Subject: Machine for pizza cones

Hello,

We supply snack bars and market kiosks, and we want to sell them an electric countertop machine that turns balls of dough into part-baked pizza cones, ready to fill. We expect to sell 300 a year, at a middle price.

The cones should be 55 to 70 mm across the mouth and 125 to 160 mm long, with side walls of 4 to 6 mm so that sauce stays in. From our hand tests, each cone takes about 250 N to press and 60 to 90 s to bake at 200 to 220 °C. The inside and the outside must brown independently. One person should make 70 cones an hour, even with the longest bake, and hear a signal when the time is up. The machine should be hot within 20 minutes.

Each site has a place 460 mm wide and 550 mm deep, under a shelf 900 mm above the counter. Nothing may touch the shelf at any point of use. Two people must be able to lift the machine, so 70 kg at most. There is one earthed 230 V, 16 A socket and no compressed air.

Staff work long shifts, so no action should need more than 50 N by hand. Any powered movement must stop when its control is let go. One action must stop both heating and closing, yet still let the machine be opened. It needs its own earth-leakage protection, tripping at 30 mA or less. A backward push of 100 N on its highest part must not tip it over.

Expect flour, oil, steam and daily wiping. Whatever touches dough must be fit for food.

Please send us a proposal.

Regards

## Design

**What the numbers ask for**

The load is 4 × 250 = 1000 N if four cones are pressed together. A 90 s bake, two strokes and about 40 s of handling must fit a cycle that gives 70 cones an hour.

**How many cones, and how they come out**

1. **Four moulds, two by two.** Each way of the stroke takes 27 s (decision 3), so a cycle lasts 27 + 90 + 27 + 40 = 184 s and four moulds give 78 cones an hour. Three would give about 62, even with 10 s less handling. Four in a row, with 116 mm rims touching, need 464 mm and miss the 460 mm place. The moulds stand 150 mm apart across and 137 mm in depth.

2. **The head lifts straight, then tips back.** A plain hinge fails: the rear punch tips lie 67.5 mm ahead of the hinge and 147 mm below it, so they would move 65° off vertical into a cone that tapers 7°. A straight lift that clears a 142 mm cone needs about 285 mm, or 48 s each way, and output falls to 64 an hour. So the head rises 163 mm, which puts the punch tips 23 mm above the rims, and then tips 75°.

3. **A 24 V linear actuator, 1500 N at 6 mm/s.** By hand, 1000 N from a 50 N pull needs a ratio of 20 to 1, so the last 20 mm alone would take 400 mm of pulling. There is no air supply. The actuator stands behind the back wall and draws in to press, so its rod is in tension. Its screw locks itself, so the head stays where the rocker is released.

**Keeping a hinged head down on rising dough**

4. **Lock levers and tracks.** At 1500 N the dough turns the head about its hinge with 750 × 0.2045 + 750 × 0.0675 = 204 N·m. A lever hangs from each end of the hinge bar, with a roller 125 mm below the hinge: 204 / 0.125 / 2 = 816 N per roller. Each roller runs behind an upright track of 450 HB steel. It is fully behind the track after 21 mm of descent, before the punch tips reach the rims. A switch allows closing only with the head level.

5. **Two size 15 profile rails with four blocks.** The actuator pulls 225 mm behind the middle of the moulds. At 1500 N that is 338 N·m over blocks 125 mm apart, about 1.4 kN on each upper block against a rated 11.4 kN; the lower ones carry less, because the lock rollers push against them. The rail bars have slotted fixings, so the carriage sets them true before they are tightened.

6. **A welded S235 frame carries the force; the covers do not.** The sides are 5 mm and the table 10 mm. Across two 80 mm mould holes and two 5.5 mm screw holes, 116 mm of table remains: 750 N × 98 mm / 1933 mm³ = 38 MPa. Even tripled at the holes' edges, that is under the 235 MPa yield.

7. **Springs and friction hold the tipped head.** The level head's moment is estimated at 9 N·m. To hold the head at any angle, friction alone would have to exceed that, and lifting would then take 18 N·m / 0.282 m = 64 N. Two tension springs give 2 × 164 N × 20.9 mm = 6.9 N·m, and a friction washer adds about 6. Lifting takes (9 − 6.9 + 6) / 0.282 = 29 N.

**Forming and heating**

8. **Aluminium 6061-T6 moulds, polished.** Punch and cavity weigh about 1.7 kg a pair. In steel the four pairs would add 13 kg to an estimated 62 kg and break the 70 kg limit. Shut, punch and cavity leave a 5 mm side gap. The collar enters the cavity 4 mm and leaves about 0.6 mm all round for steam.

9. **Twelve 200 W cartridge heaters.** One sits in each punch and two in each cavity, whose bores follow the taper. A 1.2 kg cavity needs 1.2 × 900 × 200 / 400 W = 540 s, or 9 min, without losses. Upper and lower heat have separate rockers and controllers. Each mould has a 240 °C cut-out, because discs and seals bear 260 °C.

10. **Heat kept from the wiring.** The cavities hang in rock wool inside an aluminium shield. Mica washers carry the mould screws' load, since mica does not creep. A rear fan blows through the base.

**Openings and controls**

11. **Slots with shutters.** The hinge bar passes through a slot in each side wall of the recess. A shutter on the carriage covers the slot below the raised bar.

12. **Stopping.** The lift rocker springs back to off, and so does a second button for the other hand, without which the head moves neither down nor up. The two are 285 mm apart, since ISO 13851 asks for 260 mm to keep one hand from working both. A collar level with the button's cap hinders an elbow. The stop button cuts the heaters' relay and the down circuit, but leaves the up circuit live.

**Making 300 a year**

Dies and casting moulds do not pay at this number.

- Covers, deck, tower, pan and head shell: 1.2 mm 304, laser and press brake, with open corners and hardened clinch nuts for threads.
- Side panels: flat 2 mm DC01, laser cut, black powder.
- Frame and carriage: laser-cut plate and sawn bar, jig welded, then zinc plated. Block seats are milled and pivot holes reamed after welding.
- Hinge bar, arms and levers: 304, welded; bar and levers are tapped after that.
- Punches and cavities: turned from bar and billet, drilled, polished.
- Tracks: laser cut, running edge ground.
- Discs and friction washer: routed from sheet.
- Bought: actuator, rails, heaters, controllers, RCBO, timer, switches, fan, rollers, springs' anchors, feet and screws.

**Order of assembly**

1. Weld and plate frame and carriage; press in the clinch nuts.
2. Fit rails, carriage, shutters, actuator and tracks.
3. Fit the front panel with its controls, then liner, cavities, lagged shield and timer.
4. Fit the pan with its electrical parts, then the feet.
5. Lower the hinge bar between the carriage's cheeks; add washer, disc springs and rollers.
6. Build and fit the head; hook in the balance springs.
7. Wire up, leaving slack for the stroke, and test earth before switching on. Level the head, centre the punches on sleeves in hot cavities, and set stops, tracks and switches.
8. Close the covers, test earth and leakage trip, run hot.

**Check against the brief**

| Target | Verdict |
|---|---|
| Cone 55–70 × 125–160 mm | Met: about 61 × 142 |
| Side wall 4–6 mm | To be tested: 5 unloaded. If the front punches' 1.4 mm spring-back is all tilt, their tips move 1.4 / 204.5 × 137 = 0.9 mm forward. With 0.2 from their rise, the wall there runs from about 4.2 to 6.1, so the head must be stiffened or set slightly nose-down. The cone's tip varies from about 3.5 to 5.8 unloaded |
| 70 cones an hour | To be tested: 78 with 40 s handling |
| Hot in 20 min | To be tested: 9 min without losses |
| 200–220 °C, inside and outside separate | Separate zones met; 200–220 °C at every mould to be tested, since each controller reads the mean of four |
| Signal after 60–90 s | Met: timer 0–180 s with buzzer |
| 250 N per cone | Met: 1500 N for four |
| 460 × 550 mm place | Met: 414 × 486 over the controllers and the breaker's toggle, leaving about 64 mm for the cord |
| Under 900 mm | Met by the tipped head, at 805; the cable loop is to be checked |
| 70 kg | To be weighed: estimate 62 |
| 230 V, 16 A | Met: 2460 W, 10.7 A |
| 50 N by hand | To be tested: 29 N worked |
| Stops on release; one stop action | Met by the circuits in decision 12 |
| 30 mA trip | Met: 30 mA RCBO |
| 100 N push | To be tested: estimate 125 N; the rear feet stand 20 mm from the back for this |
| Wiping, food contact | Stainless and powder-coated covers, polished moulds; food approval to be tested. Rockers, breaker and slots have no seals against flour, oil and steam: covers or sealed types must be added |
| Middle price | Not costed: parts and labour must be priced, and the buyer asked for a figure |

Weak spots:

- The rocker must be held for 27 s, and there is no guard round the moulds. A free hand could be crushed, so closing and opening also need the second button, held by that hand. It doesn't protect a second person's hands, and taping it down would defeat it. The rocker has no collar, so one arm could still work both, with its hand on the button and its elbow on the rocker. This stays open: a guard, a collar round the rocker and a relay that defeats taping must be added.
- The front punches spring back an estimated 1.4 mm at 1000 N and 1.9 mm at 1500 N; the collars stay in the cavities.
- The punches have no dowels, so they must be set on sleeves again after removal.
- The balance springs' hooks have almost no reserve against endless life, so they need high-grade wire, EN 10270-1 DH, and less stressed hooks must be worked out before release.
- With the head down, the slots above the hinge bar are open. The rising levers could trap a finger against the roof, which is why opening needs the second button too. The slots still need a cover above the bar.
- The cut-outs end the usable range near 230 °C.
- Cavities turned from billet waste metal, and the blind heater bores make a seized heater hard to remove.
- The breaker has to be wired on leads before it is screwed in.

design.py (build123d, millimetres) builds the pieces and their assembly, and ends with product, the parts list, where each made piece names the folder of its shop programs. Part 1 of 3:

FILE: design.py
"""Four-cone pizza cone press: an actuator draws four heated punches into four heated cavities;
at the top of its stroke the head tips back by its handle, so that the cones can be lifted out."""
from math import cos, radians, sin, sqrt, tan

from build123d import *


# Cabinet; its folded pieces have their origin on the bench, under the middle of the apron
SHEET = 1.2  # also the inside bend radius
SIDE_T = 2
HALF = 198  # half the width between the side panels
DEPTH = 470
FOOT_H = 25
FOOT_X, FRONT_FOOT_Y = 148, 24
REAR_FOOT_Y = 450
PAN_H = 60
FLOOR_Z = FOOT_H + SHEET
CREASE_Z, DECK_Z, TOWER_Z = 100, 330, 552
LEAN = 15
SETBACK, SLOPE_L = (DECK_Z - CREASE_Z) * tan(radians(LEAN)), (DECK_Z - CREASE_Z) / cos(radians(LEAN))
SIDE_RISE, SIDE_LEAD = 10, 2  # the side panels stand proud of deck and front
TOWER_Y, WALL_Y, RECESS = 180, 380, 157  # columns' fronts, back wall, half the width between the columns
LAP, LIP, FLANGE_L = 20, 18, 210  # overlaps and flanges
CLEAR = {3: 3.4, 4: 4.5, 5: 5.5, 6: 6.6, 8: 9}  # clearance holes
CLINCH_HOLE = 5.4  # M4 self-clinching nut of type SP, for annealed stainless sheet from 1 thick and to 90 HRB
BUSH_HOLE, BUSH_FLATS, BUSH_HEAD, BUSH_TAIL, CORD_D = 15.9, 14.3, 8, 12, 9.2  # strain relief bushes and their cords

# Moulds
MOULDS = [(x, y) for y in (128, 265) for x in (-75, 75)]
TAPER, TIP_R = 7, 10
DOUGH = 5  # wall of the baked cone
PUNCH_L, COLLAR_D, COLLAR_H = 150, 60, 14
DISC_D, DISC_T = 58, 3
CHAMFER, EDGE_BREAK = 1, 0.5
RIM_D, RIM_H, RIM_Z = 116, 13.4, 345
BODY_D, END_D, CAVITY_L, DECK_HOLE = 76, 58, 150, 107  # the body tapers with the cone, to its end
SEAL_D, SEAL_CORD = 109, 2  # O-ring on a shoulder under the rim, squeezed by a fifth
MICA_D, SEAT_T = 12, 2  # each mould is screwed down on three mica washers, which don't creep
LAND_W, LAND_PLAY = 5, 0.25  # three lands in the table centre a cavity, which grows 0.15 toward them when hot
HEATER_D, HEATER_L = 8, 80
HEATER_BORE = HEATER_L + 0.5
PUNCH_BOLT_R, CAVITY_BOLT_R, BOLT_DEPTH = 20, 47, 10
PUNCH_CUT_OUT, PUNCH_SENSOR, SENSOR_DEPTH = (15, 0), (-8, 14), 9.5
CAVITY_CUT_OUT, CAVITY_SENSOR, CAVITY_HEATER_X, RETAINER_HOLES = (-9, -17), (9, -17), 21, [(-12, 14), (12, 14)]  # seen from below
MOULD_WASHER_T = 1.2  # spring washers take up the heat's movement; drawn flat
SHIELD_W, SHIELD_FRONT, SHIELD_BACK, SHIELD_Z = 262, 84, 320, 182  # the lagged box round the cavities

# Head
HEAD_Z, HEAD_H, HEAD_HALF, HEAD_Y = 521, 36, 152.5, 90
SKIRT_H, PLATE_T = 29, 12
COVER_PLAY = 0.5  # round the tray
HANDLE_X, HANDLE_Z, HANDLE_D, HANDLE_OUT = 63, 535, 12, 38
POST_D, POST_L, NECK_D, NECK_L, POST_THREAD = 19, 49, 16, 10, 14
SOCKET_D, SOCKET_X, INSULATOR_T = HANDLE_D + 0.1, 2, 2
DOUBLER_L, DOUBLER_H, DOUBLER_Z = 296, 25, 536  # behind the handle
HEAD_BACK, BAR_W, BAR_T = 345, 40, 12
BAR_Y = HEAD_BACK - BAR_W / 2
PIVOT_Y, PIVOT_Z = 332.5, HEAD_Z - BAR_T / 2  # the head's hinge
ARM_X, ARM_W, ARM_T = 145.5, 15, 10
ARM_L = HEAD_BACK - BAR_W - TOWER_Y
ARM_HOLES = [(-2.5, y) for y in (-40, 40)]  # from the arm's middle
STROKE, TILT = 163, 75  # shut, the collars stand 4 deep in the cavities

# Frame and lift
THIN, THICK, LEVER_T = 5, 10, 8
FRAME_X = 173  # inner faces of the frame's sides and the carriage's cheeks
TABLE_Z = DECK_Z - SHEET - THICK
TABLE_FRONT, TABLE_STEP, TABLE_BACK = 68, 270, 355
CROSS_W, CROSS_T, FOOT_OFFSET = 50, 15, 15
WEB_Y = 395  # back of the carriage
CARRIAGE_LOW, CARRIAGE_TOP, CHEEK_NOSE = 348, 540, 20
POST_Y, POST_W, POST_LOW, POST_TOP = 402, 58, 180, CARRIAGE_TOP + THICK
STOP_BAR_Y, STOP_BAR_W, TOP_BAR_Y, TOP_BAR_W, STOP_X = 410, 55, 408, 40, 135
RAIL_X, RAIL_Z, RAIL_L, RAIL_H, BLOCK_ZS = 151, 361, 355, 28, (380, 505)  # profile rails, size 15
RAIL_HOLES, BLOCK_HOLES = [(0, y) for y in range(-150, 151, 60)], [(x, y) for x in (-13, 13) for y in (-13, 13)]
PAD_W, PAD_L, PAD_T, RAIL_BAR_W, RAIL_BAR_T, SKIM = 35, 50, 5, 30, 14, 1  # the seats of blocks and rails are milled
RAIL_SEAT_Y = WEB_Y + PAD_T + RAIL_H
RAIL_BAR_SCREWS, RAIL_BAR_THREAD = (-160, -120, -20, 20, 120, 160), 13  # into its edge, from its middle
LUG_R, LUG_H, LUG_REACH, LUG_GAP, PIN_HOLE = 10, 12, 27, 21, 6.3  # the lugs are welded on a setting pin, in line to 0.2
ACTUATOR_Y, ACTUATOR_Z, TOP_PIN_Z = WEB_Y + LUG_REACH, FLOOR_Z + CROSS_T + LUG_H, CARRIAGE_TOP - LUG_H
RETRACTED = 305  # the actuator, pin to pin; the press is shut 7 before that
STRIKER_L, STRIKER_CREST, STRIKER_Y, STRIKER_Z = 32, 20, POST_Y - 2, 440  # a cam that runs past the two limit switches
RAMP_H, RAMP_ANGLE = 4, 30
WASHER_D, WASHER_T, PIVOT_D, PIVOT_L, PIVOT_THREAD = 36, 2.5, 10, 16, 13  # the left pivot grips and locates the head, the right one floats
TIP_ROOM = (8.5, 10)  # in the hinge bar, for the pivot screws' tips
SHIM_T, SPRINGS = 1, 6
SPRING_H = (PIVOT_L - WASHER_T - THIN - SHIM_T) / SPRINGS  # disc springs, 1.55 high when free, fill the pivot screw's shoulder
LEVER_X = FRAME_X - WASHER_T - LEVER_T  # inner face of a lock lever
LEVER_L, LEVER_FRONT, LEVER_HEEL, LEVER_RAKE = 138, -32, (40, -55), 30
LEVEL_X, LEVEL_Z, SET_SCREW_L = 164.5, PIVOT_Z - 48, 30  # set screws that level the head
ROLLER_D, ROLLER_W, ROLLER_AT, SPACER_L = 19, 12, (-23, -125), 4  # from the pivot
TRACK_FRONT, TRACK_Y = TABLE_STEP + 3, PIVOT_Y + ROLLER_AT[0] - ROLLER_D / 2 - 0.1
TRACK_LOW, TRACK_TOP = 200, 377
TRACK_SPOTS = [(285, z) for z in (212, 237, 262, 328)]
CRANK_R, CRANK_ANGLE, ANCHOR_D = 30, 45, 10  # an anchor on each lever carries a balance spring, and stops the open head
CRANK_AT, ANCHOR_AT = (CRANK_R * cos(radians(CRANK_ANGLE)), CRANK_R * sin(radians(CRANK_ANGLE))), (18.5, -155)  # from the pivot
COIL_X, COIL_D, COIL_WIRE, COILS = 187.5, 15, 2.2, 44  # the springs take 7 of the level head's 9 N m, and hold it open
COIL_FREE, COIL_L = 113, round((Vector(CRANK_AT) - Vector(ANCHOR_AT)).length, 1)  # between the middles of the anchors
SLOT_W, SILL_Z = BAR_W + 6, DECK_Z + 12  # where the hinge bar passes the liner
SHUTTER_X, SHUTTER_LAP, SHUTTER_TOP, SHUTTER_SCREW_X, SHUTTER_ZS = RECESS + 2 * SHEET + 1, 6, PIVOT_Z - 15, 147, (425, 455)

# Controls
TIMER_SCREW_Y, BREAKER_SCREW_X, STANDOFF_L = 36, 42, 50
HEAT_ROCKER = dict(rim=(25, 31), cut=(22, 28.5), key=(16, 21), tabs=[(x, y) for y in (-5, 5) for x in (-5.5, 5.5)])
LIFT_ROCKER = dict(rim=(21, 40), cut=(18, 36), key=(14, 28), tabs=[(x, y) for x in (-4.5, 4.5) for y in (10, 0, -10)])
SWITCH_HOLES, SWITCH_T, SWITCH_HINGE = [(-11.1, 5.15), (11.1, -5.15)], 10.3, (-11.5, 8.2)  # V3 microswitch
SWITCH_FREE, SWITCH_PRESSED, SWITCH_ROLLER, SWITCH_ROLLER_R = 6.9, 2.5, (25, 3.5), 2.4  # the blade's slopes, and its roller
SWITCH_AHEAD, SWITCH_REACH = tuple(Vector(SWITCH_HINGE) + Vector(SWITCH_ROLLER).rotate(Axis.Z, SWITCH_PRESSED) + (0, SWITCH_ROLLER_R))[:2]  # its crown, pressed
SWITCH_SLOT = (6, 4)  # in which a microswitch is set
SUPPLY_HOLES = [(x, y) for x in (-52.5, 52.5) for y in (-38.5, 38.5)]
FAN_T, FAN_FLANGE, FAN_BORE, FAN_HOLES = 25, 4, 76.4, [(x, y) for x in (-35.75, 35.75) for y in (-35.75, 35.75)]
SSR_EAR, RELAY_EAR, BUZZER_EAR = 23.8, 30, 20
TAG_T, LOCK_T = 0.8, 0.5  # earth tags and their lock washers

UP, DOWN, FRONT, BACK, LEFT, RIGHT = (0, 0, 1), (0, 0, -1), (0, -1, 0), (0, 1, 0), (-1, 0, 0), (1, 0, 0)
ON, UNDER = (Align.CENTER, Align.CENTER, Align.MIN), (Align.CENTER, Align.CENTER, Align.MAX)
FLIP = Rot(180, 0, 0)


def facing(way, points):
    return [Plane(origin=point, z_dir=way).location for point in points]


def both_sides(x, spots):
    """Places that look outward at -x and +x, from (y, z) spots."""
    return facing(LEFT, [(-x, *spot) for spot in spots]) + facing(RIGHT, [(x, *spot) for spot in spots])


def within(places, spots):
    return [place * Pos(*spot) for place in places for spot in spots]


def behind(places, depth):
    return [place * Pos(0, 0, -depth) * FLIP for place in places]


def circle_of_three(radius, start):
    return [(radius * cos(radians(start + a)), radius * sin(radians(start + a))) for a in (0, 120, 240)]


def upright(x, y=0, z=0):
    """A plate that stands at x: its own x points back, its y up, its thickness to the right."""
    return Pos(x, y, z) * Plane.YZ.location


# Where the controls and the electrical units sit
SLOPE = Pos(0, 0, CREASE_Z) * Rot(90 - LEAN, 0, 0)
STOP_BUTTON, LIFT_SWITCH = SLOPE * Pos(-119, 150), SLOPE * Pos(136, 152)
HOLD_BUTTON = SLOPE * Pos(-165, 150)  # for the other hand; over 260 from the lift rocker, so that one hand can't work both
HEAT_SWITCHES = within([SLOPE], [(-71, 152), (9, 152)])
BREAKER, TIMER = SLOPE * Pos(-93, 70), SLOPE * Pos(87, 73)
REAR = Pos(0, DEPTH + SHEET, 0) * Rot(90, 180, 0)
CONTROLLER_SPOTS, SIDE_EARTH = [(150, 130), (215, 130)], (255, 200)  # in the right side panel
CONTROLLERS = [upright(HALF + SIDE_T, *spot) for spot in CONTROLLER_SPOTS]
CORD_BUSH, GRILLE = REAR * Pos(50, 105), REAR * Pos(-25, 128)
FAN = GRILLE * Pos(0, 0, -SHEET - FAN_T)  # blows into the base
LOOP_LEAN = 65  # of the cable, where it has left head and roof
ROOF_BUSH, HEAD_BUSH = Pos(-144, 455, TOWER_Z + SHEET), Pos(-139, 125, HEAD_Z + HEAD_H)
PLATE_TOP = HEAD_Z + SHEET + PLATE_T
SUPPLY, BUZZER = Pos(90, 320, FLOOR_Z) * Rot(0, 0, -90), Pos(90, 130, FLOOR_Z)
RELAY, MOTOR_GUARD = Pos(-100, 150, FLOOR_Z), Pos(-70, 300, FLOOR_Z)
MAINS_BLOCK, PUNCH_BLOCK = Pos(0, 135, FLOOR_Z), Pos(0, 196, PLATE_TOP)
CAVITY_BLOCKS = [Pos(0, y, FLOOR_Z) for y in (185, 245)]  # one for each row
SSR_AT, EARTH_SPOTS = (428, 115), [(410, 153), (435, 153), (410, 72)]  # in the fan's air, behind the back wall
SSRS = [upright(-FRAME_X, *SSR_AT), upright(FRAME_X, *SSR_AT) * Rot(0, 180, 0)]
# Earth tags: on the frame for cord, head and covers, then on head, pan, rear cover and right side panel
EARTH_TAGS = [*[upright(-FRAME_X, *spot) for spot in EARTH_SPOTS], Pos(-110, 185, PLATE_TOP), Pos(-140, 230, FLOOR_Z),
              *behind([REAR * Pos(60, 200)], SHEET), upright(HALF, *SIDE_EARTH) * Rot(0, 180, 0)]
LIMIT_Y, LIMIT_OFFSET = STRIKER_Y + SWITCH_REACH, STRIKER_CREST / 2 - SWITCH_AHEAD
MICROSWITCHES = [  # outside the right post, at the two ends of the striker's way, and behind the lock lever's raked edge
    upright(FRAME_X + THIN + SWITCH_T, LIMIT_Y, STRIKER_Z - STROKE - LIMIT_OFFSET) * Rot(0, 0, 90) * Rot(0, 180, 0),
    upright(FRAME_X + THIN, LIMIT_Y, STRIKER_Z + LIMIT_OFFSET) * Rot(0, 0, 90),
    upright(FRAME_X - SWITCH_T, PIVOT_Y, PIVOT_Z) * Pos(*LEVER_HEEL) * Rot(0, 0, 90 - LEVER_RAKE) * Pos(-70, -SWITCH_REACH)]
SWITCH_SPOTS = [(hole.position.Y, hole.position.Z) for hole in within(MICROSWITCHES, SWITCH_HOLES)]

# Where moulds, rails and screws sit
PUNCHES = [Pos(x, y, HEAD_Z - DISC_T) for x, y in MOULDS]
CAVITIES = [Pos(x, y, RIM_Z) for x, y in MOULDS]
CAVITY_ENDS = [Pos(x, y, RIM_Z - CAVITY_L) * FLIP for x, y in MOULDS]
PUNCH_BOLTS, CAVITY_BOLTS = circle_of_three(PUNCH_BOLT_R, 60), circle_of_three(CAVITY_BOLT_R, 90)
HEATER_BORES = [Pos(side * CAVITY_HEATER_X, 0) * Rot(0, -side * TAPER, 0) for side in (-1, 1)]  # up the cavity's wall, from its end
FEET = [Pos(x, y, FOOT_H) for x in (-FOOT_X, FOOT_X) for y in (FRONT_FOOT_Y, REAR_FOOT_Y)]
RAILS = [Pos(x, RAIL_SEAT_Y, RAIL_Z) * Rot(90, 0, a) for x, a in ((-RAIL_X, 180), (RAIL_X, 0))]
PADS = [Pos(x, WEB_Y, z) * Rot(-90, 0, 0) for x in (-RAIL_X, RAIL_X) for z in BLOCK_ZS]
BLOCK_SCREWS = behind(within(PADS, BLOCK_HOLES), THIN)
RAIL_BAR_SPOTS = [(RAIL_SEAT_Y + RAIL_BAR_T / 2, RAIL_Z + z) for z in RAIL_BAR_SCREWS]
LEVEL_NUTS = facing(BACK, [(x, WEB_Y, LEVEL_Z) for x in (-LEVEL_X, LEVEL_X)])
STOP_NUTS = facing(DOWN, [(x, WEB_Y - THIN / 2, POST_LOW - THICK) for x in (-STOP_X, STOP_X)])
SHUTTER_SCREWS = facing(FRONT, [(x, WEB_Y - THIN - SHEET, z) for x in (-SHUTTER_SCREW_X, SHUTTER_SCREW_X) for z in SHUTTER_ZS])
SHIELD_SCREWS = facing(DOWN, [(side * (SHIELD_W + LAP) / 2, y, TABLE_Z - SHEET) for side in (-1, 1) for y in (SHIELD_FRONT + 25, SHIELD_BACK - 25)])
ARMS = [Pos(x, TOWER_Y + ARM_L / 2, HEAD_Z - ARM_T) * Rot(0, 0, a) for x, a in ((-ARM_X, 180), (ARM_X, 0))]
APRON_SCREWS = facing(FRONT, [(x, 0, 75) for x in (-162, 0, 162)])
SLOPE_SIDE_SCREWS = both_sides(HALF + SIDE_T, [tuple((SLOPE * Pos(0, s, -9)).position)[1:] for s in (66, 147)])
PAN_SIDE_SCREWS = both_sides(HALF + SIDE_T, [(y, 55) for y in (70, 250, 430)])
TOWER_SIDE_SCREWS = both_sides(HALF + SIDE_T, [(y, DECK_Z - LAP / 2) for y in (290, 430)])
REAR_SIDE_SCREWS = both_sides(HALF + SIDE_T, [(DEPTH - 9, 200)])
SIDE_SCREWS = SLOPE_SIDE_SCREWS + PAN_SIDE_SCREWS + TOWER_SIDE_SCREWS + within(REAR_SIDE_SCREWS, [(0, 0, LOCK_T)])  # the last two earth the painted panels
LOW_REAR_SCREWS, HIGH_REAR_SCREWS = [within([REAR], [(x, z) for x in (-150, 0, 150)]) for z in (70, DECK_Z - LAP / 2)]
COLUMN_SCREWS = facing(FRONT, [(x, TOWER_Y, z) for x in (-165, 165) for z in (360, 541)])
LINER_SCREWS = facing(FRONT, [(x, WALL_Y, DECK_Z + 9) for x, y in MOULDS[:2]])
DECK_SPOTS = [(x, y) for x in (-189, 0, 189) for y in (90, 170)] + [(0, 265), (0, 345)]
HEAD_SCREW_X = (-118, 0, 118)
HEAD_SCREWS = facing(FRONT, [(x, HEAD_Y, DOUBLER_Z) for x in HEAD_SCREW_X])
BAR_SCREW = facing(FRONT, [(0, HEAD_BACK - BAR_W, PIVOT_Z)])
HANDLE_POSTS = [Pos(x, HEAD_Y + SHEET - INSULATOR_T, HANDLE_Z) * Rot(90, 0, 0) * Rot(0, 0, a) for x, a in ((-HANDLE_X, 0), (HANDLE_X, 180))]
INSULATORS = within(HANDLE_POSTS, [(0, 0, -INSULATOR_T)]) + behind(HANDLE_POSTS, INSULATOR_T + SHEET + THIN)  # keep the handle cool
HINGE_HOLES = [(x, -10) for x in (-120, -45, 45, 120)]  # from the bar's middle
HINGE_SCREWS = within([Pos(0, BAR_Y, PLATE_TOP)], HINGE_HOLES)
ARM_SCREWS = within(ARMS, [(x, y, ARM_T + SHEET + PLATE_T) for x, y in ARM_HOLES])
PUNCH_SCREWS = within(PUNCHES, [(x, y, DISC_T + SHEET + PLATE_T) for x, y in PUNCH_BOLTS])
CAVITY_SCREWS = behind(within(CAVITIES, CAVITY_BOLTS), RIM_Z - TABLE_Z)
RETAINER_SCREWS = within(CAVITY_ENDS, [(x, y, SHEET) for x, y in RETAINER_HOLES])
TIMER_SCREWS = within([TIMER], [(0, y, 4) for y in (-TIMER_SCREW_Y, TIMER_SCREW_Y)])
BREAKER_SCREWS = within([BREAKER], [(-BREAKER_SCREW_X, 0), (BREAKER_SCREW_X, 0)])
DIN_SCREWS = behind(BREAKER_SCREWS, SHEET + STANDOFF_L + 1)
SSR_SCREWS = within(SSRS, [(-SSR_EAR, 0, 3), (SSR_EAR, 0, 3)])
FLOOR_SCREWS = (within([RELAY, MOTOR_GUARD], [(-RELAY_EAR, 0, 3), (RELAY_EAR, 0, 3)]) + within([BUZZER], [(-BUZZER_EAR, 0, 3), (BUZZER_EAR, 0, 3)])
                + within([MAINS_BLOCK, *CAVITY_BLOCKS], [(0, 0, 3)]))
OVER_TAGS = within(EARTH_TAGS, [(0, 0, TAG_T + LOCK_T)])
EARTH_SCREWS, PLATE_SCREWS, EARTH_NUTS = OVER_TAGS[:3], [PUNCH_BLOCK * Pos(0, 0, 3), OVER_TAGS[3]], OVER_TAGS[4:]
EARTH_BOLTS = behind(EARTH_TAGS[4:6], SHEET) + behind(EARTH_TAGS[6:], SIDE_T)
FAN_SCREWS = within([GRILLE], FAN_HOLES)
SUPPLY_SCREWS = behind(within([SUPPLY], SUPPLY_HOLES), SHEET)
CLINCH_NUTS = {
    "Base pan": behind(APRON_SCREWS + LOW_REAR_SCREWS, 2 * SHEET) + behind(PAN_SIDE_SCREWS, SIDE_T + SHEET) + behind(FLOOR_SCREWS, 3 + SHEET),
    "Front panel": behind(SLOPE_SIDE_SCREWS, SIDE_T + SHEET) + behind(LINER_SCREWS, 2 * SHEET) + behind(TIMER_SCREWS, 4 + SHEET),
    "Tower shell": behind(TOWER_SIDE_SCREWS, SIDE_T + SHEET) + behind(HIGH_REAR_SCREWS, 2 * SHEET),
    "Tower liner": behind(COLUMN_SCREWS, 2 * SHEET),
    "Rear cover": behind(REAR_SIDE_SCREWS, SIDE_T + SHEET),
    "Head cover": behind(BAR_SCREW, BAR_W + SHEET),
}


# Sheet metal; its cut edges are deburred, and drawn sharp
def section(*corners, t=SHEET):
    """Section of a folded sheet that lies to the left of these corners; the inside radius is t."""
    points = [Vector(corner) for corner in corners]
    radii = [2 * t if (b - a).cross(c - b).Z > 0 else t for a, b, c in zip(points, points[1:], points[2:])]
    with BuildSketch() as folded:
        with BuildLine():
            FilletPolyline(points, radius=radii)
            offset(amount=t, side=Side.LEFT)
        make_face()
    return folded.sketch


def flange(length, height):
    """A flange that folds to -z from an edge along y; the sheet lies at -x, under z = 0."""
    with BuildPart() as folded:
        with BuildSketch(Plane.XZ):
            for inset, mode in ((0, Mode.ADD), (SHEET, Mode.SUBTRACT)):
                with Locations((-inset, -inset)):
                    RectangleRounded(2 * height, 2 * height, 2 * SHEET - inset, align=Align.MAX, mode=mode)
            Rectangle(4 * SHEET, height, align=Align.MAX, mode=Mode.INTERSECT)
        extrude(amount=length / 2, both=True)
    return folded.part


def relief(length):
    """The notch in a sheet's edge that takes a flange, with a bend relief at each end."""
    with BuildPart() as notch:
        Box(6 * SHEET, length + 3 * SHEET, 4 * SHEET)
        fillet(notch.edges().filter_by(Axis.Z), SHEET / 2)
    return notch.part

def tray(width, length, front, sides, back):
    """A tray on z = 0 with four walls of these heights and relieved, open corners."""
    corner, gap = 3 * SHEET, 0.5
    with BuildPart() as box:
        Box(width - 2 * corner, length - 2 * corner, SHEET, align=ON)
        walls = [(0, width, length, sides, 0), (180, width, length, sides, 0), (90, length, width, back, SHEET + gap), (270, length, width, front, SHEET + gap)]
        for angle, across, along, height, inset in walls:
            with Locations(Rot(0, 0, angle) * Pos(across / 2, 0) * FLIP):
                add(flange(along - 2 * corner, height))
                with Locations((-SHEET / 2, 0, -corner)):
                    Box(SHEET, along - 2 * inset, height - corner, align=UNDER)
    return box.part

def bush_hole():
    """For a strain relief bush; its flats keep the cord from twisting."""
    with BuildSketch() as hole:
        Circle(BUSH_HOLE / 2)
        Rectangle(BUSH_HOLE, BUSH_FLATS, mode=Mode.INTERSECT)
    return hole.sketch


def make_front_panel():
    """Apron, control panel and deck, folded from one blank."""
    with BuildPart() as panel:
        with BuildSketch(Plane.YZ):
            add(section((WALL_Y + SHEET, DECK_Z + LIP), (WALL_Y + SHEET, DECK_Z), (SETBACK, DECK_Z), (0, CREASE_Z), (0, FOOT_H)))
        extrude(amount=HALF, both=True)
        with Locations(*[(x, TOWER_Y + 2, DECK_Z) for x in (-HALF, HALF)]):  # the columns are open below
            Box(2 * (HALF - RECESS - SHEET), DEPTH, 60, align=(Align.CENTER, Align.MIN, Align.CENTER), mode=Mode.SUBTRACT)
        with Locations(*[SLOPE * Pos(x, SLOPE_L / 2) * Rot(0, 0, a) for x, a in ((-HALF, 180), (HALF, 0))]):
            add(relief(FLANGE_L), mode=Mode.SUBTRACT)  # a bend relief at each end
            add(flange(FLANGE_L, LIP))
        with Locations(*[(x, y, DECK_Z) for x, y in MOULDS]):
            Hole(DECK_HOLE / 2, 3)
        for places, cut in ((HEAT_SWITCHES, HEAT_ROCKER["cut"]), ([LIFT_SWITCH], LIFT_ROCKER["cut"]), ([BREAKER], (72.6, 45.6)), ([TIMER], (41, 51))):
            with Locations(*places):
                Box(*cut, 6, mode=Mode.SUBTRACT)
        with Locations(STOP_BUTTON, HOLD_BUTTON):
            Hole(16.2 / 2, 3)
        with Locations(*APRON_SCREWS, *BREAKER_SCREWS, *[(x, y, DECK_Z) for x, y in DECK_SPOTS]):
            Hole(CLEAR[4] / 2, 3)
        with Locations(*CLINCH_NUTS["Front panel"]):
            Hole(CLINCH_HOLE / 2, 3)
    return panel.part


def make_side_panel():
    top, low = DECK_Z + SIDE_RISE, FOOT_H - 1
    with BuildPart() as panel:
        with BuildSketch():
            Polygon((-SIDE_LEAD, low), (DEPTH + 2, low), (DEPTH + 2, top), ((top - CREASE_Z) * tan(radians(LEAN)) - SIDE_LEAD, top), (-SIDE_LEAD, CREASE_Z), align=None)
            fillet(vertices(), 3)
            with Locations(*[(screw.position.Y, screw.position.Z) for screw in SIDE_SCREWS if screw.position.X > 0]):
                Circle(CLEAR[4] / 2, mode=Mode.SUBTRACT)
        extrude(amount=SIDE_T)
    return panel.part


def make_right_side_panel():
    with BuildPart() as panel:
        add(make_side_panel())
        with Locations(*CONTROLLER_SPOTS):
            Box(45.3, 45.3, SIDE_T, align=ON, mode=Mode.SUBTRACT)  # IEC 61554 cut-out for 48 x 48 instruments
        with Locations(SIDE_EARTH):
            Hole(CLEAR[4] / 2)
    return panel.part


def make_base_pan():
    with BuildPart() as pan:
        with Locations((0, (DEPTH + SHEET) / 2, FOOT_H)):
            add(tray(2 * HALF, DEPTH - SHEET, PAN_H, PAN_H, PAN_H))
        with BuildSketch(Plane.XY.offset(FOOT_H)):
            with Locations((0, 92)), GridLocations(11, 0, 29, 1):  # main air outlet, under breaker and timer
                SlotOverall(46, 4, rotation=90)
            with Locations((-LEVER_X, BAR_Y), (LEVER_X, BAR_Y)), GridLocations(8, 0, 2, 1):  # drains under the shutters
                SlotOverall(70, 4, rotation=90)
        extrude(amount=SHEET, mode=Mode.SUBTRACT)
        for places, d in ((FEET, CLEAR[6]), (SUPPLY_SCREWS, CLEAR[3]), (EARTH_BOLTS[:1], CLEAR[4]), (CLINCH_NUTS["Base pan"], CLINCH_HOLE)):
            with Locations(*places):
                Hole(d / 2, 3)
    return pan.part


def make_rear_cover():
    with BuildPart() as cover:
        with Locations(REAR * Pos(0, (FOOT_H + DECK_Z) / 2)):
            Box(2 * HALF, DECK_Z - FOOT_H, SHEET, align=UNDER)
        with Locations(*[REAR * Pos(x, 197) * Rot(0, 0, a) for x, a in ((-HALF, 180), (HALF, 0))]):
            add(relief(FLANGE_L), mode=Mode.SUBTRACT)
            add(flange(FLANGE_L, LAP))
        with BuildSketch(Plane(REAR)):  # upper air outlet
            with Locations((0, 265)), GridLocations(18, 0, 17, 1):
                SlotOverall(40, 4, rotation=90)
        with BuildSketch(Plane(GRILLE)):  # the fan's inlet
            for x in range(-28, 29, 7):
                with Locations((x, 0)):
                    SlotOverall(sqrt(FAN_BORE ** 2 - 4 * x ** 2), 4, rotation=90)
        with BuildSketch(Plane(CORD_BUSH)):
            add(bush_hole())
        extrude(amount=-SHEET, mode=Mode.SUBTRACT)
        for places, d in ((LOW_REAR_SCREWS + HIGH_REAR_SCREWS + FAN_SCREWS + EARTH_BOLTS[1:2], CLEAR[4]), (CLINCH_NUTS["Rear cover"], CLINCH_HOLE)):
            with Locations(*places):
                Hole(d / 2, 3)
    return cover.part


def make_tower_shell():
    with BuildPart() as shell:
        with BuildSketch(Plane.XY.offset(DECK_Z - LAP)):
            add(section((RECESS, TOWER_Y), (HALF, TOWER_Y), (HALF, DEPTH), (-HALF, DEPTH), (-HALF, TOWER_Y), (-RECESS, TOWER_Y)))
        extrude(amount=TOWER_Z - DECK_Z + LAP)
        with Locations((0, TOWER_Y, DECK_Z)):  # the columns' fronts stand on the deck
            Box(2 * HALF, 6 * SHEET, LAP, align=UNDER, mode=Mode.SUBTRACT)
        for places, d in ((COLUMN_SCREWS, CLEAR[4]), (CLINCH_NUTS["Tower shell"], CLINCH_HOLE)):
            with Locations(*places):
                Hole(d / 2, 3)
    return shell.part


def make_tower_roof():
    with BuildPart() as roof:
        with BuildSketch():
            with Locations((0, (TOWER_Y + DEPTH) / 2)):
                RectangleRounded(2 * HALF, DEPTH - TOWER_Y, 2 * SHEET)
            with Locations((0, TOWER_Y)):
                RectangleRounded(2 * RECESS, 2 * (WALL_Y - TOWER_Y), SHEET, mode=Mode.SUBTRACT)
            with Locations((ROOF_BUSH.position.X, ROOF_BUSH.position.Y)):
                add(bush_hole(), mode=Mode.SUBTRACT)
        extrude(amount=SHEET)
    return roof.part


def make_tower_liner():
    front, edge = TOWER_Y + SHEET, RECESS + 16
    with BuildPart() as liner:
        with BuildSketch(Plane.XY.offset(DECK_Z)):
            add(section((-edge, front), (-RECESS, front), (-RECESS, WALL_Y), (RECESS, WALL_Y), (RECESS, front), (edge, front)))
        extrude(amount=TOWER_Z - DECK_Z)
        with Locations((0, WALL_Y, DECK_Z)):  # clear of the bend of the deck's lip
            Box(2 * HALF, 4 * SHEET, SHEET, align=ON, mode=Mode.SUBTRACT)
        with BuildSketch(Plane.YZ):  # the plain side walls have slots for the hinge bar, closed by the shutters
            with Locations((BAR_Y, SILL_Z)):
                RectangleRounded(SLOT_W, TOWER_Z, 4, align=(Align.CENTER, Align.MIN))
        extrude(amount=HALF, both=True, mode=Mode.SUBTRACT)
        for places, d in ((LINER_SCREWS, CLEAR[4]), (CLINCH_NUTS["Tower liner"], CLINCH_HOLE)):
            with Locations(*places):
                Hole(d / 2, 3)
    return liner.part


def make_right_shutter():
    """Rides on the carriage behind the liner, and keeps its slot shut below the hinge bar."""
    front, back, web = BAR_Y - SLOT_W / 2 - SHUTTER_LAP, BAR_Y + SLOT_W / 2 + SHUTTER_LAP, WEB_Y - THIN
    low, high = SHUTTER_ZS[0] - 12, SHUTTER_ZS[1] + 12
    with BuildPart() as shutter:
        with BuildSketch():
            add(section((SHUTTER_X, front - 1), (SHUTTER_X, web), (SHUTTER_SCREW_X - 10, web)))
        extrude(amount=TOWER_Z)
        with BuildSketch(Plane.YZ):
            Polygon((front, DECK_Z), (back, DECK_Z), (WALL_Y, low), (POST_Y, low), (POST_Y, high), (WALL_Y, high), (back, SHUTTER_TOP), (front, SHUTTER_TOP), align=None)
            fillet(vertices(), 3)
        extrude(amount=HALF, mode=Mode.INTERSECT)
        with Locations(*SHUTTER_SCREWS[2:]):
            Hole(CLEAR[5] / 2, 3)  # wide, to set it 1 from the liner
    return shutter.part


def make_left_shutter():
    return make_right_shutter().mirror(Plane.YZ)


def make_heat_shield():
    """Hangs under the table, and walls the lagged cavities off from the electrical parts."""
    length, height, middle = SHIELD_BACK - SHIELD_FRONT, TABLE_Z - SHIELD_Z, (SHIELD_FRONT + SHIELD_BACK) / 2
    with BuildPart() as shield:
        with Locations((0, middle, SHIELD_Z)):
            add(tray(SHIELD_W, length, *[height - 3 * SHEET] * 3))
        with Locations(*[Pos(0, middle, TABLE_Z) * Rot(0, 0, a) * Pos(SHIELD_W / 2 - SHEET, 0) * Rot(0, -90, 0) for a in (0, 180)]):
            add(flange(length, LAP))
        with BuildSketch(Plane.XY.offset(SHIELD_Z)):  # for leads, cut-outs and sensors
            with Locations(*[(x, y + 10) for x, y in MOULDS]):
                RectangleRounded(56, 44, 10)
        extrude(amount=SHEET, mode=Mode.SUBTRACT)
        with Locations(*SHIELD_SCREWS):
            Hole(CLEAR[4] / 2, 3)
    return shield.part


def lead_window():
    """Room over a punch for its heater's leads, its cut-out and its sensor."""
    with BuildSketch() as window:
        for spot, width in ((PUNCH_CUT_OUT, 18), (PUNCH_SENSOR, 12)):
            SlotCenterPoint(Vector(spot) / 2, spot, width)
    return window.sketch


def make_head_tray():
    front, back, wall = HEAD_Y + SHEET, HEAD_BACK - COVER_PLAY, HEAD_H - 5
    with BuildPart() as shell:
        with Locations((0, (front + back) / 2, HEAD_Z)):
            add(tray(2 * (HEAD_HALF - SHEET - COVER_PLAY), back - front, wall, wall, wall))
        with BuildSketch(Plane.XY.offset(HEAD_Z)):
            with Locations(*MOULDS):
                add(lead_window())
        extrude(amount=SHEET, mode=Mode.SUBTRACT)
        for places, d in ((PUNCH_SCREWS + ARM_SCREWS, CLEAR[5]), (HINGE_SCREWS, CLEAR[8])):
            with Locations(*places):
                Hole(d / 2, PLATE_T + 3)
        for places, d in ((INSULATORS[:2], CLEAR[6]), (HEAD_SCREWS, CLEAR[4])):
            with Locations(*places):
                Hole(d / 2, 3)
    return shell.part


def make_head_cover():
    back = HEAD_BACK + SHEET
    with BuildPart() as cover:
        with Locations(Pos(0, (HEAD_Y + back) / 2, HEAD_Z + HEAD_H) * Rot(0, 180, 0)):
            add(tray(2 * HEAD_HALF, back - HEAD_Y, SKIRT_H, SKIRT_H, HEAD_H + BAR_T))
        with BuildSketch(Plane.XZ.offset(-HEAD_Y)):  # notches round the handle's posts
            with Locations(*[(x, HANDLE_Z - 10) for x in (-HANDLE_X, HANDLE_X)]):
                SlotCenterToCenter(20, NECK_D + 1, rotation=90)
        with BuildSketch(Plane(HEAD_BUSH)):
            add(bush_hole())
        extrude(amount=-SHEET, mode=Mode.SUBTRACT)
        for places, d in ((HEAD_SCREWS, CLEAR[4]), (CLINCH_NUTS["Head cover"], CLINCH_HOLE)):
            with Locations(*places):
                Hole(d / 2, 3)
    return cover.part


# Frame and lift
def plan(places):
    return [(place.position.X, place.position.Y) for place in places]


SIDE_TAPS = {4: EARTH_SPOTS + plan(within([Pos(*SSR_AT)], [(-SSR_EAR, 0), (SSR_EAR, 0)])), 5: TRACK_SPOTS}


def make_frame_side():
    """Carries the table in front, the track on its middle post and the rail on its back post."""
    toe, back, rail = FRONT_FOOT_Y + FOOT_OFFSET - CROSS_W / 2 - 5, POST_Y + POST_W, 30
    sill, front, edge, peak = FLOOR_Z + 35, TABLE_FRONT + 7, TRACK_FRONT + 24, TRACK_SPOTS[-1][1] + 12
    with BuildPart() as side:
        with BuildSketch():
            Polygon((toe, FLOOR_Z), (back, FLOOR_Z), (back, POST_TOP), (POST_Y, POST_TOP), (POST_Y, POST_LOW), (edge, POST_LOW), (edge, peak),
                    (TRACK_FRONT, peak), (TRACK_FRONT, TABLE_Z), (front, TABLE_Z), (front, sill), (toe, sill), align=None)
            fillet(vertices(), 2.5)
            with Locations((front + rail, sill)):
                RectangleRounded(TABLE_STEP - front - rail, TABLE_Z - rail - sill, 20, align=Align.MIN, mode=Mode.SUBTRACT)
            with Locations(*SWITCH_SPOTS[:4]):
                SlotCenterToCenter(*SWITCH_SLOT, rotation=90, mode=Mode.SUBTRACT)
            with Locations(*RAIL_BAR_SPOTS):
                SlotCenterToCenter(2, CLEAR[6], mode=Mode.SUBTRACT)
            for d, spots in SIDE_TAPS.items():
                with Locations(*spots):
                    Circle(d / 2, mode=Mode.SUBTRACT)
        extrude(amount=THIN)
    return side.part


def make_track(edge=TRACK_Y):
    """The lock roller runs down its ground back edge; its slots let it be set 0.1 from the roller."""
    with BuildPart() as track:
        with BuildSketch():
            Polygon((TRACK_FRONT, TRACK_LOW), (edge, TRACK_LOW), (edge, TRACK_TOP - 8), (TRACK_Y - 3, TRACK_TOP), (TRACK_FRONT, TRACK_TOP), align=None)
            fillet(vertices(), 2.5)
            with Locations(*TRACK_SPOTS):
                SlotCenterToCenter(4, CLEAR[5], mode=Mode.SUBTRACT)
        extrude(amount=THIN)
    return track.part


TABLE_TAPS = DECK_SPOTS + plan(SHIELD_SCREWS)


def make_table():
    """Full width under the deck; narrow at the back, where the lock levers pass."""
    with BuildPart() as table:
        with BuildSketch():
            with Locations((0, TABLE_FRONT)):
                Rectangle(2 * HALF - 5, TABLE_STEP - TABLE_FRONT, align=(Align.CENTER, Align.MIN))
                Rectangle(2 * RECESS, TABLE_BACK - TABLE_FRONT, align=(Align.CENTER, Align.MIN))
            fillet(vertices(), 5)
            with Locations(*MOULDS):
                Circle(BODY_D / 2 + 2, mode=Mode.SUBTRACT)
                with PolarLocations(BODY_D / 2 + LAND_PLAY, 3, start_angle=30):
                    Rectangle(3, LAND_W, align=(Align.MIN, Align.CENTER))
        extrude(amount=THICK)
        for spots, d in ((plan(CAVITY_SCREWS), CLEAR[5]), (TABLE_TAPS, 4)):
            with Locations(*spots):
                Hole(d / 2)
    return table.part


def make_cross_bar():
    with BuildPart() as bar:
        Box(2 * FRAME_X, CROSS_W, CROSS_T, align=ON)
        with Locations((-FOOT_X, FOOT_OFFSET), (FOOT_X, FOOT_OFFSET)):
            Hole(6 / 2)
    return bar.part


def make_stop_bar():
    """Ties the posts at their feet; its two set screws stop the carriage when the moulds are shut."""
    with BuildPart() as bar:
        with BuildSketch():
            with Locations((0, STOP_BAR_Y)):
                Rectangle(2 * FRAME_X, STOP_BAR_W)
            with Locations((0, ACTUATOR_Y + 20)):  # the actuator goes in from behind
                SlotCenterToCenter(40, 40, rotation=90, mode=Mode.SUBTRACT)
        extrude(amount=THICK)
        with Locations(*plan(STOP_NUTS)):
            Hole(6 / 2)
    return bar.part


def make_top_bar():
    """Ties the posts at their tops, and stops a carriage that runs past the top switch."""
    with BuildPart() as bar:
        Box(2 * FRAME_X, TOP_BAR_W, THICK, align=ON)
    return bar.part


RAIL_BAR_EDGE = FRAME_X - RAIL_X
KEY_HOLES = [(LEVEL_X - RAIL_X, side * (LEVEL_Z - RAIL_Z)) for side in (-1, 1)]  # for the level screw's key; one bar suits both sides


def make_rail_bar():
    """Origin under the middle of the rail. It is screwed to the post through slots, once the carriage has set it true."""
    with BuildPart() as bar:
        with Locations((RAIL_BAR_EDGE - RAIL_BAR_W / 2, 0)):
            Box(RAIL_BAR_W, RAIL_L, RAIL_BAR_T, align=UNDER)
        for spots, d in ((RAIL_HOLES, 4), (KEY_HOLES, 6)):
            with Locations(*spots):
                Hole(d / 2)
        with Locations(*facing(RIGHT, [(RAIL_BAR_EDGE, y, -RAIL_BAR_T / 2) for y in RAIL_BAR_SCREWS])):
            Hole(6 / 2, RAIL_BAR_THREAD)
    return bar.part


def make_block_pad():
    with BuildPart() as pad:
        Box(PAD_W, PAD_L, PAD_T, align=ON)
        with Locations(*BLOCK_HOLES):
            Hole(CLEAR[4] / 2)
    return pad.part


def make_lug():
    with BuildPart() as lug:
        with BuildSketch():
            Circle(LUG_R)
            Rectangle(2 * LUG_R, LUG_H, align=(Align.CENTER, Align.MAX))
            Circle(PIN_HOLE / 2, mode=Mode.SUBTRACT)
        extrude(amount=THIN)
    return lug.part


def make_carriage_lug():
    """Its rib leads the actuator's pull down into the web."""
    web, rib, length = -LUG_REACH, 10 - LUG_REACH, 70
    with BuildPart() as lug:
        with BuildSketch():
            Polygon((0, LUG_R), (web, LUG_R), (web, -length), (rib, -length), (rib, -LUG_R), (0, -LUG_R), align=None)
            fillet(vertices().group_by(Axis.X)[1], 6)
            Circle(LUG_R)
            Circle(PIN_HOLE / 2, mode=Mode.SUBTRACT)
        extrude(amount=THIN)
    return lug.part


def make_striker():
    """Origin in the middle of its crest."""
    crest, foot = STRIKER_CREST / 2, STRIKER_CREST / 2 + RAMP_H / tan(radians(RAMP_ANGLE))
    with BuildPart() as striker:
        with BuildSketch():
            Polygon((0, -crest), (0, crest), (-RAMP_H, foot), (-STRIKER_L, foot), (-STRIKER_L, -foot), (-RAMP_H, -foot), align=None)
        extrude(amount=THICK)
    return striker.part

def make_carriage():
    outer, nose = FRAME_X + THIN, PIVOT_Y - CHEEK_NOSE
    with BuildPart() as carriage:
        with BuildSketch(Plane.XY.offset(CARRIAGE_LOW)):
            add(section((outer, nose), (outer, WEB_Y), (-outer, WEB_Y), (-outer, nose), t=THIN))
        extrude(amount=CARRIAGE_TOP - CARRIAGE_LOW)
        with BuildSketch(Plane.YZ):
            Polygon((nose, CARRIAGE_LOW), (nose + 20, CARRIAGE_LOW), (nose, PIVOT_Z - 35), align=None)  # clear of the rollers
            with Locations((PIVOT_Y, PIVOT_Z)):
                Circle(PIVOT_D / 2)
                with BuildLine(mode=Mode.PRIVATE):
                    swing = CenterArc((0, 0), CRANK_R, CRANK_ANGLE - TILT + 1, 120)
                SlotArc(swing, ANCHOR_D + 1)  # its lower end stops the open head
                with Locations(ANCHOR_AT):
                    Circle(6 / 2)
            with Locations(*SWITCH_SPOTS[4:]):
                SlotCenterToCenter(*SWITCH_SLOT, rotation=-LEVER_RAKE)
        extrude(amount=outer, both=True, mode=Mode.SUBTRACT)
        for places, d in ((BLOCK_SCREWS, CLEAR[4]), (LEVEL_NUTS, 6), (SHUTTER_SCREWS, 4)):
            with Locations(*places):
                Hole(d / 2, THIN + SHEET)
    return carriage.part


def make_lock_lever():
    """Hangs from the hinge bar; below the top of the stroke its roller runs behind the track and holds the head level."""
    heel, toe = Vector(LEVER_HEEL), LEVER_HEEL[0] - (LEVER_L + LEVER_HEEL[1]) * tan(radians(LEVER_RAKE))
    with BuildPart() as lever:
        with BuildSketch():
            Polygon((LEVER_FRONT, WASHER_D / 2), (LEVER_FRONT, -LEVER_L), (toe, -LEVER_L), heel, (heel.X, CRANK_R), (10, CRANK_R), align=None)
            fillet(vertices(), 8)
            Circle(8 / 2, mode=Mode.SUBTRACT)
            with Locations(ROLLER_AT, CRANK_AT):
                Circle(6 / 2, mode=Mode.SUBTRACT)
        extrude(amount=LEVER_T)
    return lever.part


def make_friction_washer():
    with BuildPart() as washer:
        Cylinder(WASHER_D / 2, WASHER_T, align=ON)
        Hole(PIVOT_D / 2 + 0.15)
    return washer.part


def make_balance_spring():
    with BuildPart() as spring:
        Cylinder(COIL_D / 2, COIL_L, align=ON)
        Hole(COIL_D / 2 - COIL_WIRE)
        with Locations(*facing(RIGHT, [(0, 0, 0), (0, 0, COIL_L)])):  # the hooks
            Hole(ANCHOR_D / 2)
    return spring.part


# Head and moulds
def make_hinge_bar():
    with BuildPart() as bar:
        Box(2 * LEVER_X, BAR_W, BAR_T)
        with Locations(*HINGE_HOLES):
            Hole(8 / 2)
        with Locations(Rot(90, 0, 0)):
            Hole(CLEAR[4] / 2)
        with Locations(*both_sides(LEVER_X, [(PIVOT_Y - BAR_Y, 0)])):
            Hole(TIP_ROOM[0] / 2, TIP_ROOM[1])
    return bar.part


def make_head_arm():
    with BuildPart() as arm:
        Box(ARM_W, ARM_L, ARM_T, align=ON)
        with Locations(*ARM_HOLES):
            Hole(5 / 2)
    return arm.part


PLATE_HOLES = {CLEAR[5]: plan(PUNCH_SCREWS + ARM_SCREWS), CLEAR[8]: plan(HINGE_SCREWS), 4: plan(PLATE_SCREWS)}


def make_head_plate():
    front, back = HEAD_Y + 14, HEAD_BACK - 3
    with BuildPart() as plate:
        with BuildSketch():
            with Locations((0, (front + back) / 2)):
                RectangleRounded(2 * HEAD_HALF - 8.5, back - front, 6)
            with Locations(*MOULDS):
                add(lead_window(), mode=Mode.SUBTRACT)
            for d, spots in PLATE_HOLES.items():
                with Locations(*spots):
                    Circle(d / 2, mode=Mode.SUBTRACT)
        extrude(amount=PLATE_T)
    return plate.part


def cone_radius(tip_r, height):
    """Radius of a round-tipped cone, so high above the middle of its tip."""
    return tip_r / cos(radians(TAPER)) + height * tan(radians(TAPER))


def cone(tip_r, height):
    """Half section of that cone, hanging from z = 0."""
    blend = (tip_r * cos(radians(TAPER)), -height - tip_r * sin(radians(TAPER)))
    with BuildSketch() as half:
        with BuildLine():
            Polyline((0, -height - tip_r), (0, 0), (cone_radius(tip_r, height), 0), blend)
            RadiusArc(blend, (0, -height - tip_r), tip_r)
        make_face()
    return half.sketch


PUNCH_CONE = PUNCH_L - COLLAR_H - TIP_R
CAVITY_CONE = RIM_Z - (HEAD_Z - DISC_T - PUNCH_L + TIP_R - STROKE)  # both tips have one centre when the press is shut
STEP_H = RIM_Z - DECK_Z + SHEET - SEAT_T
TAPER_L = (BODY_D - END_D) / 2 / tan(radians(TAPER))
PILOT_D = 25  # the cavity ends in the point of its pilot drill
PILOT_Z, PILOT_POINT = -CAVITY_CONE - sqrt((TIP_R + DOUGH) ** 2 - (PILOT_D / 2) ** 2), PILOT_D / 2 / tan(radians(118 / 2))


def make_punch():
    with BuildPart() as punch:
        with BuildSketch(Plane.XZ):
            Rectangle(COLLAR_D / 2, COLLAR_H, align=(Align.MIN, Align.MAX))
            chamfer(vertices().group_by(Axis.X)[-1], EDGE_BREAK)
            with Locations((0, -COLLAR_H)):
                add(cone(TIP_R, PUNCH_CONE))
        revolve(axis=Axis.Z)
        Hole(HEATER_D / 2, HEATER_BORE)  # H7
        with Locations(*PUNCH_BOLTS):
            Hole(5 / 2, BOLT_DEPTH)
        with Locations(PUNCH_CUT_OUT, PUNCH_SENSOR):
            Hole(4 / 2, SENSOR_DEPTH)
    return punch.part


LEAD_HOLE, CUT_OUT_HOLE, SENSOR_HOLE = 6, 18, 10


def make_punch_disc():
    """Closes the gap over the punch and keeps its heater in; the mica washers in its holes carry the load."""
    with BuildPart() as disc:
        Cylinder(DISC_D / 2, DISC_T, align=ON)
        for spots, d in (([(0, 0)], LEAD_HOLE), ([PUNCH_CUT_OUT], CUT_OUT_HOLE), ([PUNCH_SENSOR], SENSOR_HOLE), (PUNCH_BOLTS, MICA_D + 0.3)):
            with Locations(*spots):
                Hole(d / 2)
    return disc.part


def cavity_body(length):
    """Half section of the outside below the rim."""
    with BuildSketch() as half:
        Polygon((0, 0), (0, -length), (END_D / 2, -length), (BODY_D / 2, TAPER_L - length), (BODY_D / 2, 0), align=None)
    return half.sketch


def make_cavity():
    with BuildPart() as cavity:
        with BuildSketch(Plane.XZ):
            add(cavity_body(CAVITY_L))
            for d, height in ((RIM_D, RIM_H), (SEAL_D, STEP_H)):
                Rectangle(d / 2, height, align=(Align.MIN, Align.MAX))
            chamfer([vertices().group_by(Axis.Y)[i].sort_by(Axis.X)[-1] for i in (0, -1)], CHAMFER)
            add(cone(TIP_R + DOUGH, CAVITY_CONE), mode=Mode.SUBTRACT)
            with Locations((0, PILOT_Z)):
                Rectangle(PILOT_D / 2, PILOT_POINT, align=(Align.MIN, Align.MAX))
                Polygon((0, 0), (0, -PILOT_POINT), (PILOT_D / 2, 0), align=None, mode=Mode.SUBTRACT)
        revolve(axis=Axis.Z)
        with Locations(*[(x, y, -STEP_H) for x, y in CAVITY_BOLTS]):
            Hole(5 / 2, BOLT_DEPTH)
        with Locations(Pos(0, 0, -CAVITY_L) * FLIP):
            with Locations(*HEATER_BORES):
                Hole(HEATER_D / 2, HEATER_BORE)  # H7
            with Locations(*RETAINER_HOLES, CAVITY_CUT_OUT, CAVITY_SENSOR):
                Hole(4 / 2, SENSOR_DEPTH)
    return cavity.part


def make_heater_retainer():
    with BuildPart() as plate:
        with BuildSketch():
            Circle(END_D / 2 - CHAMFER)
            with Locations((0, -7)):
                Rectangle(END_D, END_D, align=(Align.CENTER, Align.MIN), mode=Mode.INTERSECT)
            fillet(vertices().group_by(Axis.Y)[0], 2)
            for spots, d in ((plan(HEATER_BORES), LEAD_HOLE), (RETAINER_HOLES, CLEAR[4])):
                with Locations(*spots):
                    Circle(d / 2, mode=Mode.SUBTRACT)
        extrude(amount=SHEET)
    return plate.part


def make_handle_post():
    with BuildPart() as post:
        with Locations((0, 0, NECK_L)):
            Cylinder(POST_D / 2, POST_L - NECK_L, align=ON)
        chamfer(post.edges().filter_by(GeomType.CIRCLE), EDGE_BREAK)
        Cylinder(NECK_D / 2, NECK_L, align=ON)
        Hole(6 / 2, POST_THREAD)
        with Locations(Pos(SOCKET_X, 0, HANDLE_OUT) * Rot(0, 90, 0)):  # socket of the bar
            Cylinder(SOCKET_D / 2, POST_D, align=ON, mode=Mode.SUBTRACT)
    return post.part


def make_handle_doubler():
    """Spreads the handle's load along the tray's front wall, and takes the cover's screws."""
    with BuildPart() as bar:
        Box(DOUBLER_L, THIN, DOUBLER_H)
        with Locations(*facing(FRONT, [(x, 0, HANDLE_Z - DOUBLER_Z) for x in (-HANDLE_X, HANDLE_X)])):
            Hole(CLEAR[6] / 2)
        with Locations(*facing(FRONT, [(x, 0, 0) for x in HEAD_SCREW_X])):
            Hole(4 / 2)
    return bar.part


HANDLE_L = 2 * (HANDLE_X - SOCKET_X)


def make_handle_bar():
    with BuildPart() as bar:
        Cylinder(HANDLE_D / 2, HANDLE_L, rotation=(0, 90, 0))
    return bar.part


# Bought parts, drawn by their outsides
def make_screw(kind, d, length):
    head_d, head_h = {"ISO7380": {3: (5.7, 1.65), 4: (7.6, 2.2), 6: (10.5, 3.3)}, "ISO4762": {4: (7, 4), 5: (8.5, 5), 6: (10, 6), 8: (13, 8)},
                      "ISO7045": {3: (5.6, 2.4), 4: (8, 3.1)}}[kind][d]
    with BuildPart() as screw:
        Cylinder(head_d / 2, head_h, align=ON)
        fillet(screw.edges().sort_by(Axis.Z)[-1], head_h * {"ISO7380": 0.85, "ISO4762": 0.1, "ISO7045": 0.6}[kind])
        Cylinder(d / 2, length, align=UNDER)
        with BuildSketch(Plane.XY.offset(head_h)):
            if kind == "ISO7045":
                Rectangle(d, d / 4)
                Rectangle(d / 4, d)
            else:
                RegularPolygon(0.35 * d, 6)
        extrude(amount=-0.6 * head_h, mode=Mode.SUBTRACT)
    return screw.part


def make_set_screw():
    with BuildPart() as screw:
        Cylinder(6 / 2, SET_SCREW_L, align=UNDER)
        with BuildSketch():
            RegularPolygon(1.5, 6, major_radius=False)
        extrude(amount=-3.5, mode=Mode.SUBTRACT)
    return screw.part


def make_nut(d):
    flats, height = {3: (5.5, 2.4), 4: (7, 3.2), 6: (10, 5.2)}[d]
    with BuildPart() as nut:
        with BuildSketch():
            RegularPolygon(flats / 2, 6, major_radius=False)
            Circle(d / 2, mode=Mode.SUBTRACT)
        extrude(amount=height)
    return nut.part


def turned(*profile):
    """A round part from its (radius, z) outline."""
    with BuildPart() as part:
        with BuildSketch(Plane.XZ):
            Polygon(*profile, align=None)
        revolve(axis=Axis.Z)
    return part.part


def make_clinch_nut():
    return turned((2, -0.9), (CLINCH_HOLE / 2, -0.9), (CLINCH_HOLE / 2, 0), (3.95, 0), (3.95, 2), (2, 2))


def make_foot():
    return turned((3.2, 0), (3.2, -7), (6.5, -7), (6.5, -FOOT_H), (14.5, -FOOT_H), (16.2, 2 - FOOT_H), (19, 0))


def make_cord_bush():
    r, bore = BUSH_HOLE / 2 - 0.1, CORD_D / 2
    with BuildPart() as bush:
        add(turned((bore, -BUSH_TAIL), (r - 0.8, -BUSH_TAIL), (r + 0.6, -SHEET), (r, -SHEET), (r, 0), (bore, 0)))
        Box(2 * BUSH_HOLE, BUSH_FLATS - 0.2, BUSH_TAIL, align=UNDER, mode=Mode.INTERSECT)
        with BuildSketch():
            Circle(18.9 / 2)
            Rectangle(18.9, 16.7, mode=Mode.INTERSECT)
            Circle(bore, mode=Mode.SUBTRACT)
        extrude(amount=BUSH_HEAD)
    return bush.part


def make_washer(bore, d, t):
    return turned((bore / 2, 0), (d / 2, 0), (d / 2, t), (bore / 2, t))


def make_rim_seal():
    with BuildPart() as ring:
        Torus((SEAL_D + SEAL_CORD) / 2, SEAL_CORD / 2)
    return ring.part


PIN_GRIP = LUG_GAP + 2 * THIN


def make_clevis_pin():
    groove = -PIN_GRIP - 0.3
    return turned((0, -35), (3, -35), (3, groove - 0.75), (2, groove - 0.75), (2, groove), (3, groove), (3, 0), (5, 0), (5, 2), (0, 2))


def make_pin_clip():
    with BuildPart() as clip:
        with BuildSketch():
            Circle(4.65)
            Circle(2, mode=Mode.SUBTRACT)
            Rectangle(3.35, 5, align=(Align.CENTER, Align.MIN), mode=Mode.SUBTRACT)
        extrude(amount=0.7)
    return clip.part


def make_pivot_screw():
    with BuildPart() as screw:
        add(turned((0, -PIVOT_THREAD), (4, -PIVOT_THREAD), (4, 0), (4.98, 0), (4.98, PIVOT_L), (8, PIVOT_L), (8, PIVOT_L + 7), (0, PIVOT_L + 7)))
        with BuildSketch(Plane.XY.offset(PIVOT_L + 7)):
            RegularPolygon(2.5, 6, major_radius=False)
        extrude(amount=-4.2, mode=Mode.SUBTRACT)
    return screw.part


def make_disc_spring():
    return turned((10, 0), (10, 1.1), (5.1, SPRING_H), (5.1, SPRING_H - 1.1))


def make_roller_hub():
    return turned((3.01, 0), (7.5, 0), (7.5, 0.5), (5, 0.5), (5, ROLLER_W - 0.5), (7.5, ROLLER_W - 0.5), (7.5, ROLLER_W), (3.01, ROLLER_W))


def make_roller():
    return turned((5.03, 0.55), (ROLLER_D / 2, 0.55), (ROLLER_D / 2, ROLLER_W - 0.55), (5.03, ROLLER_W - 0.55))
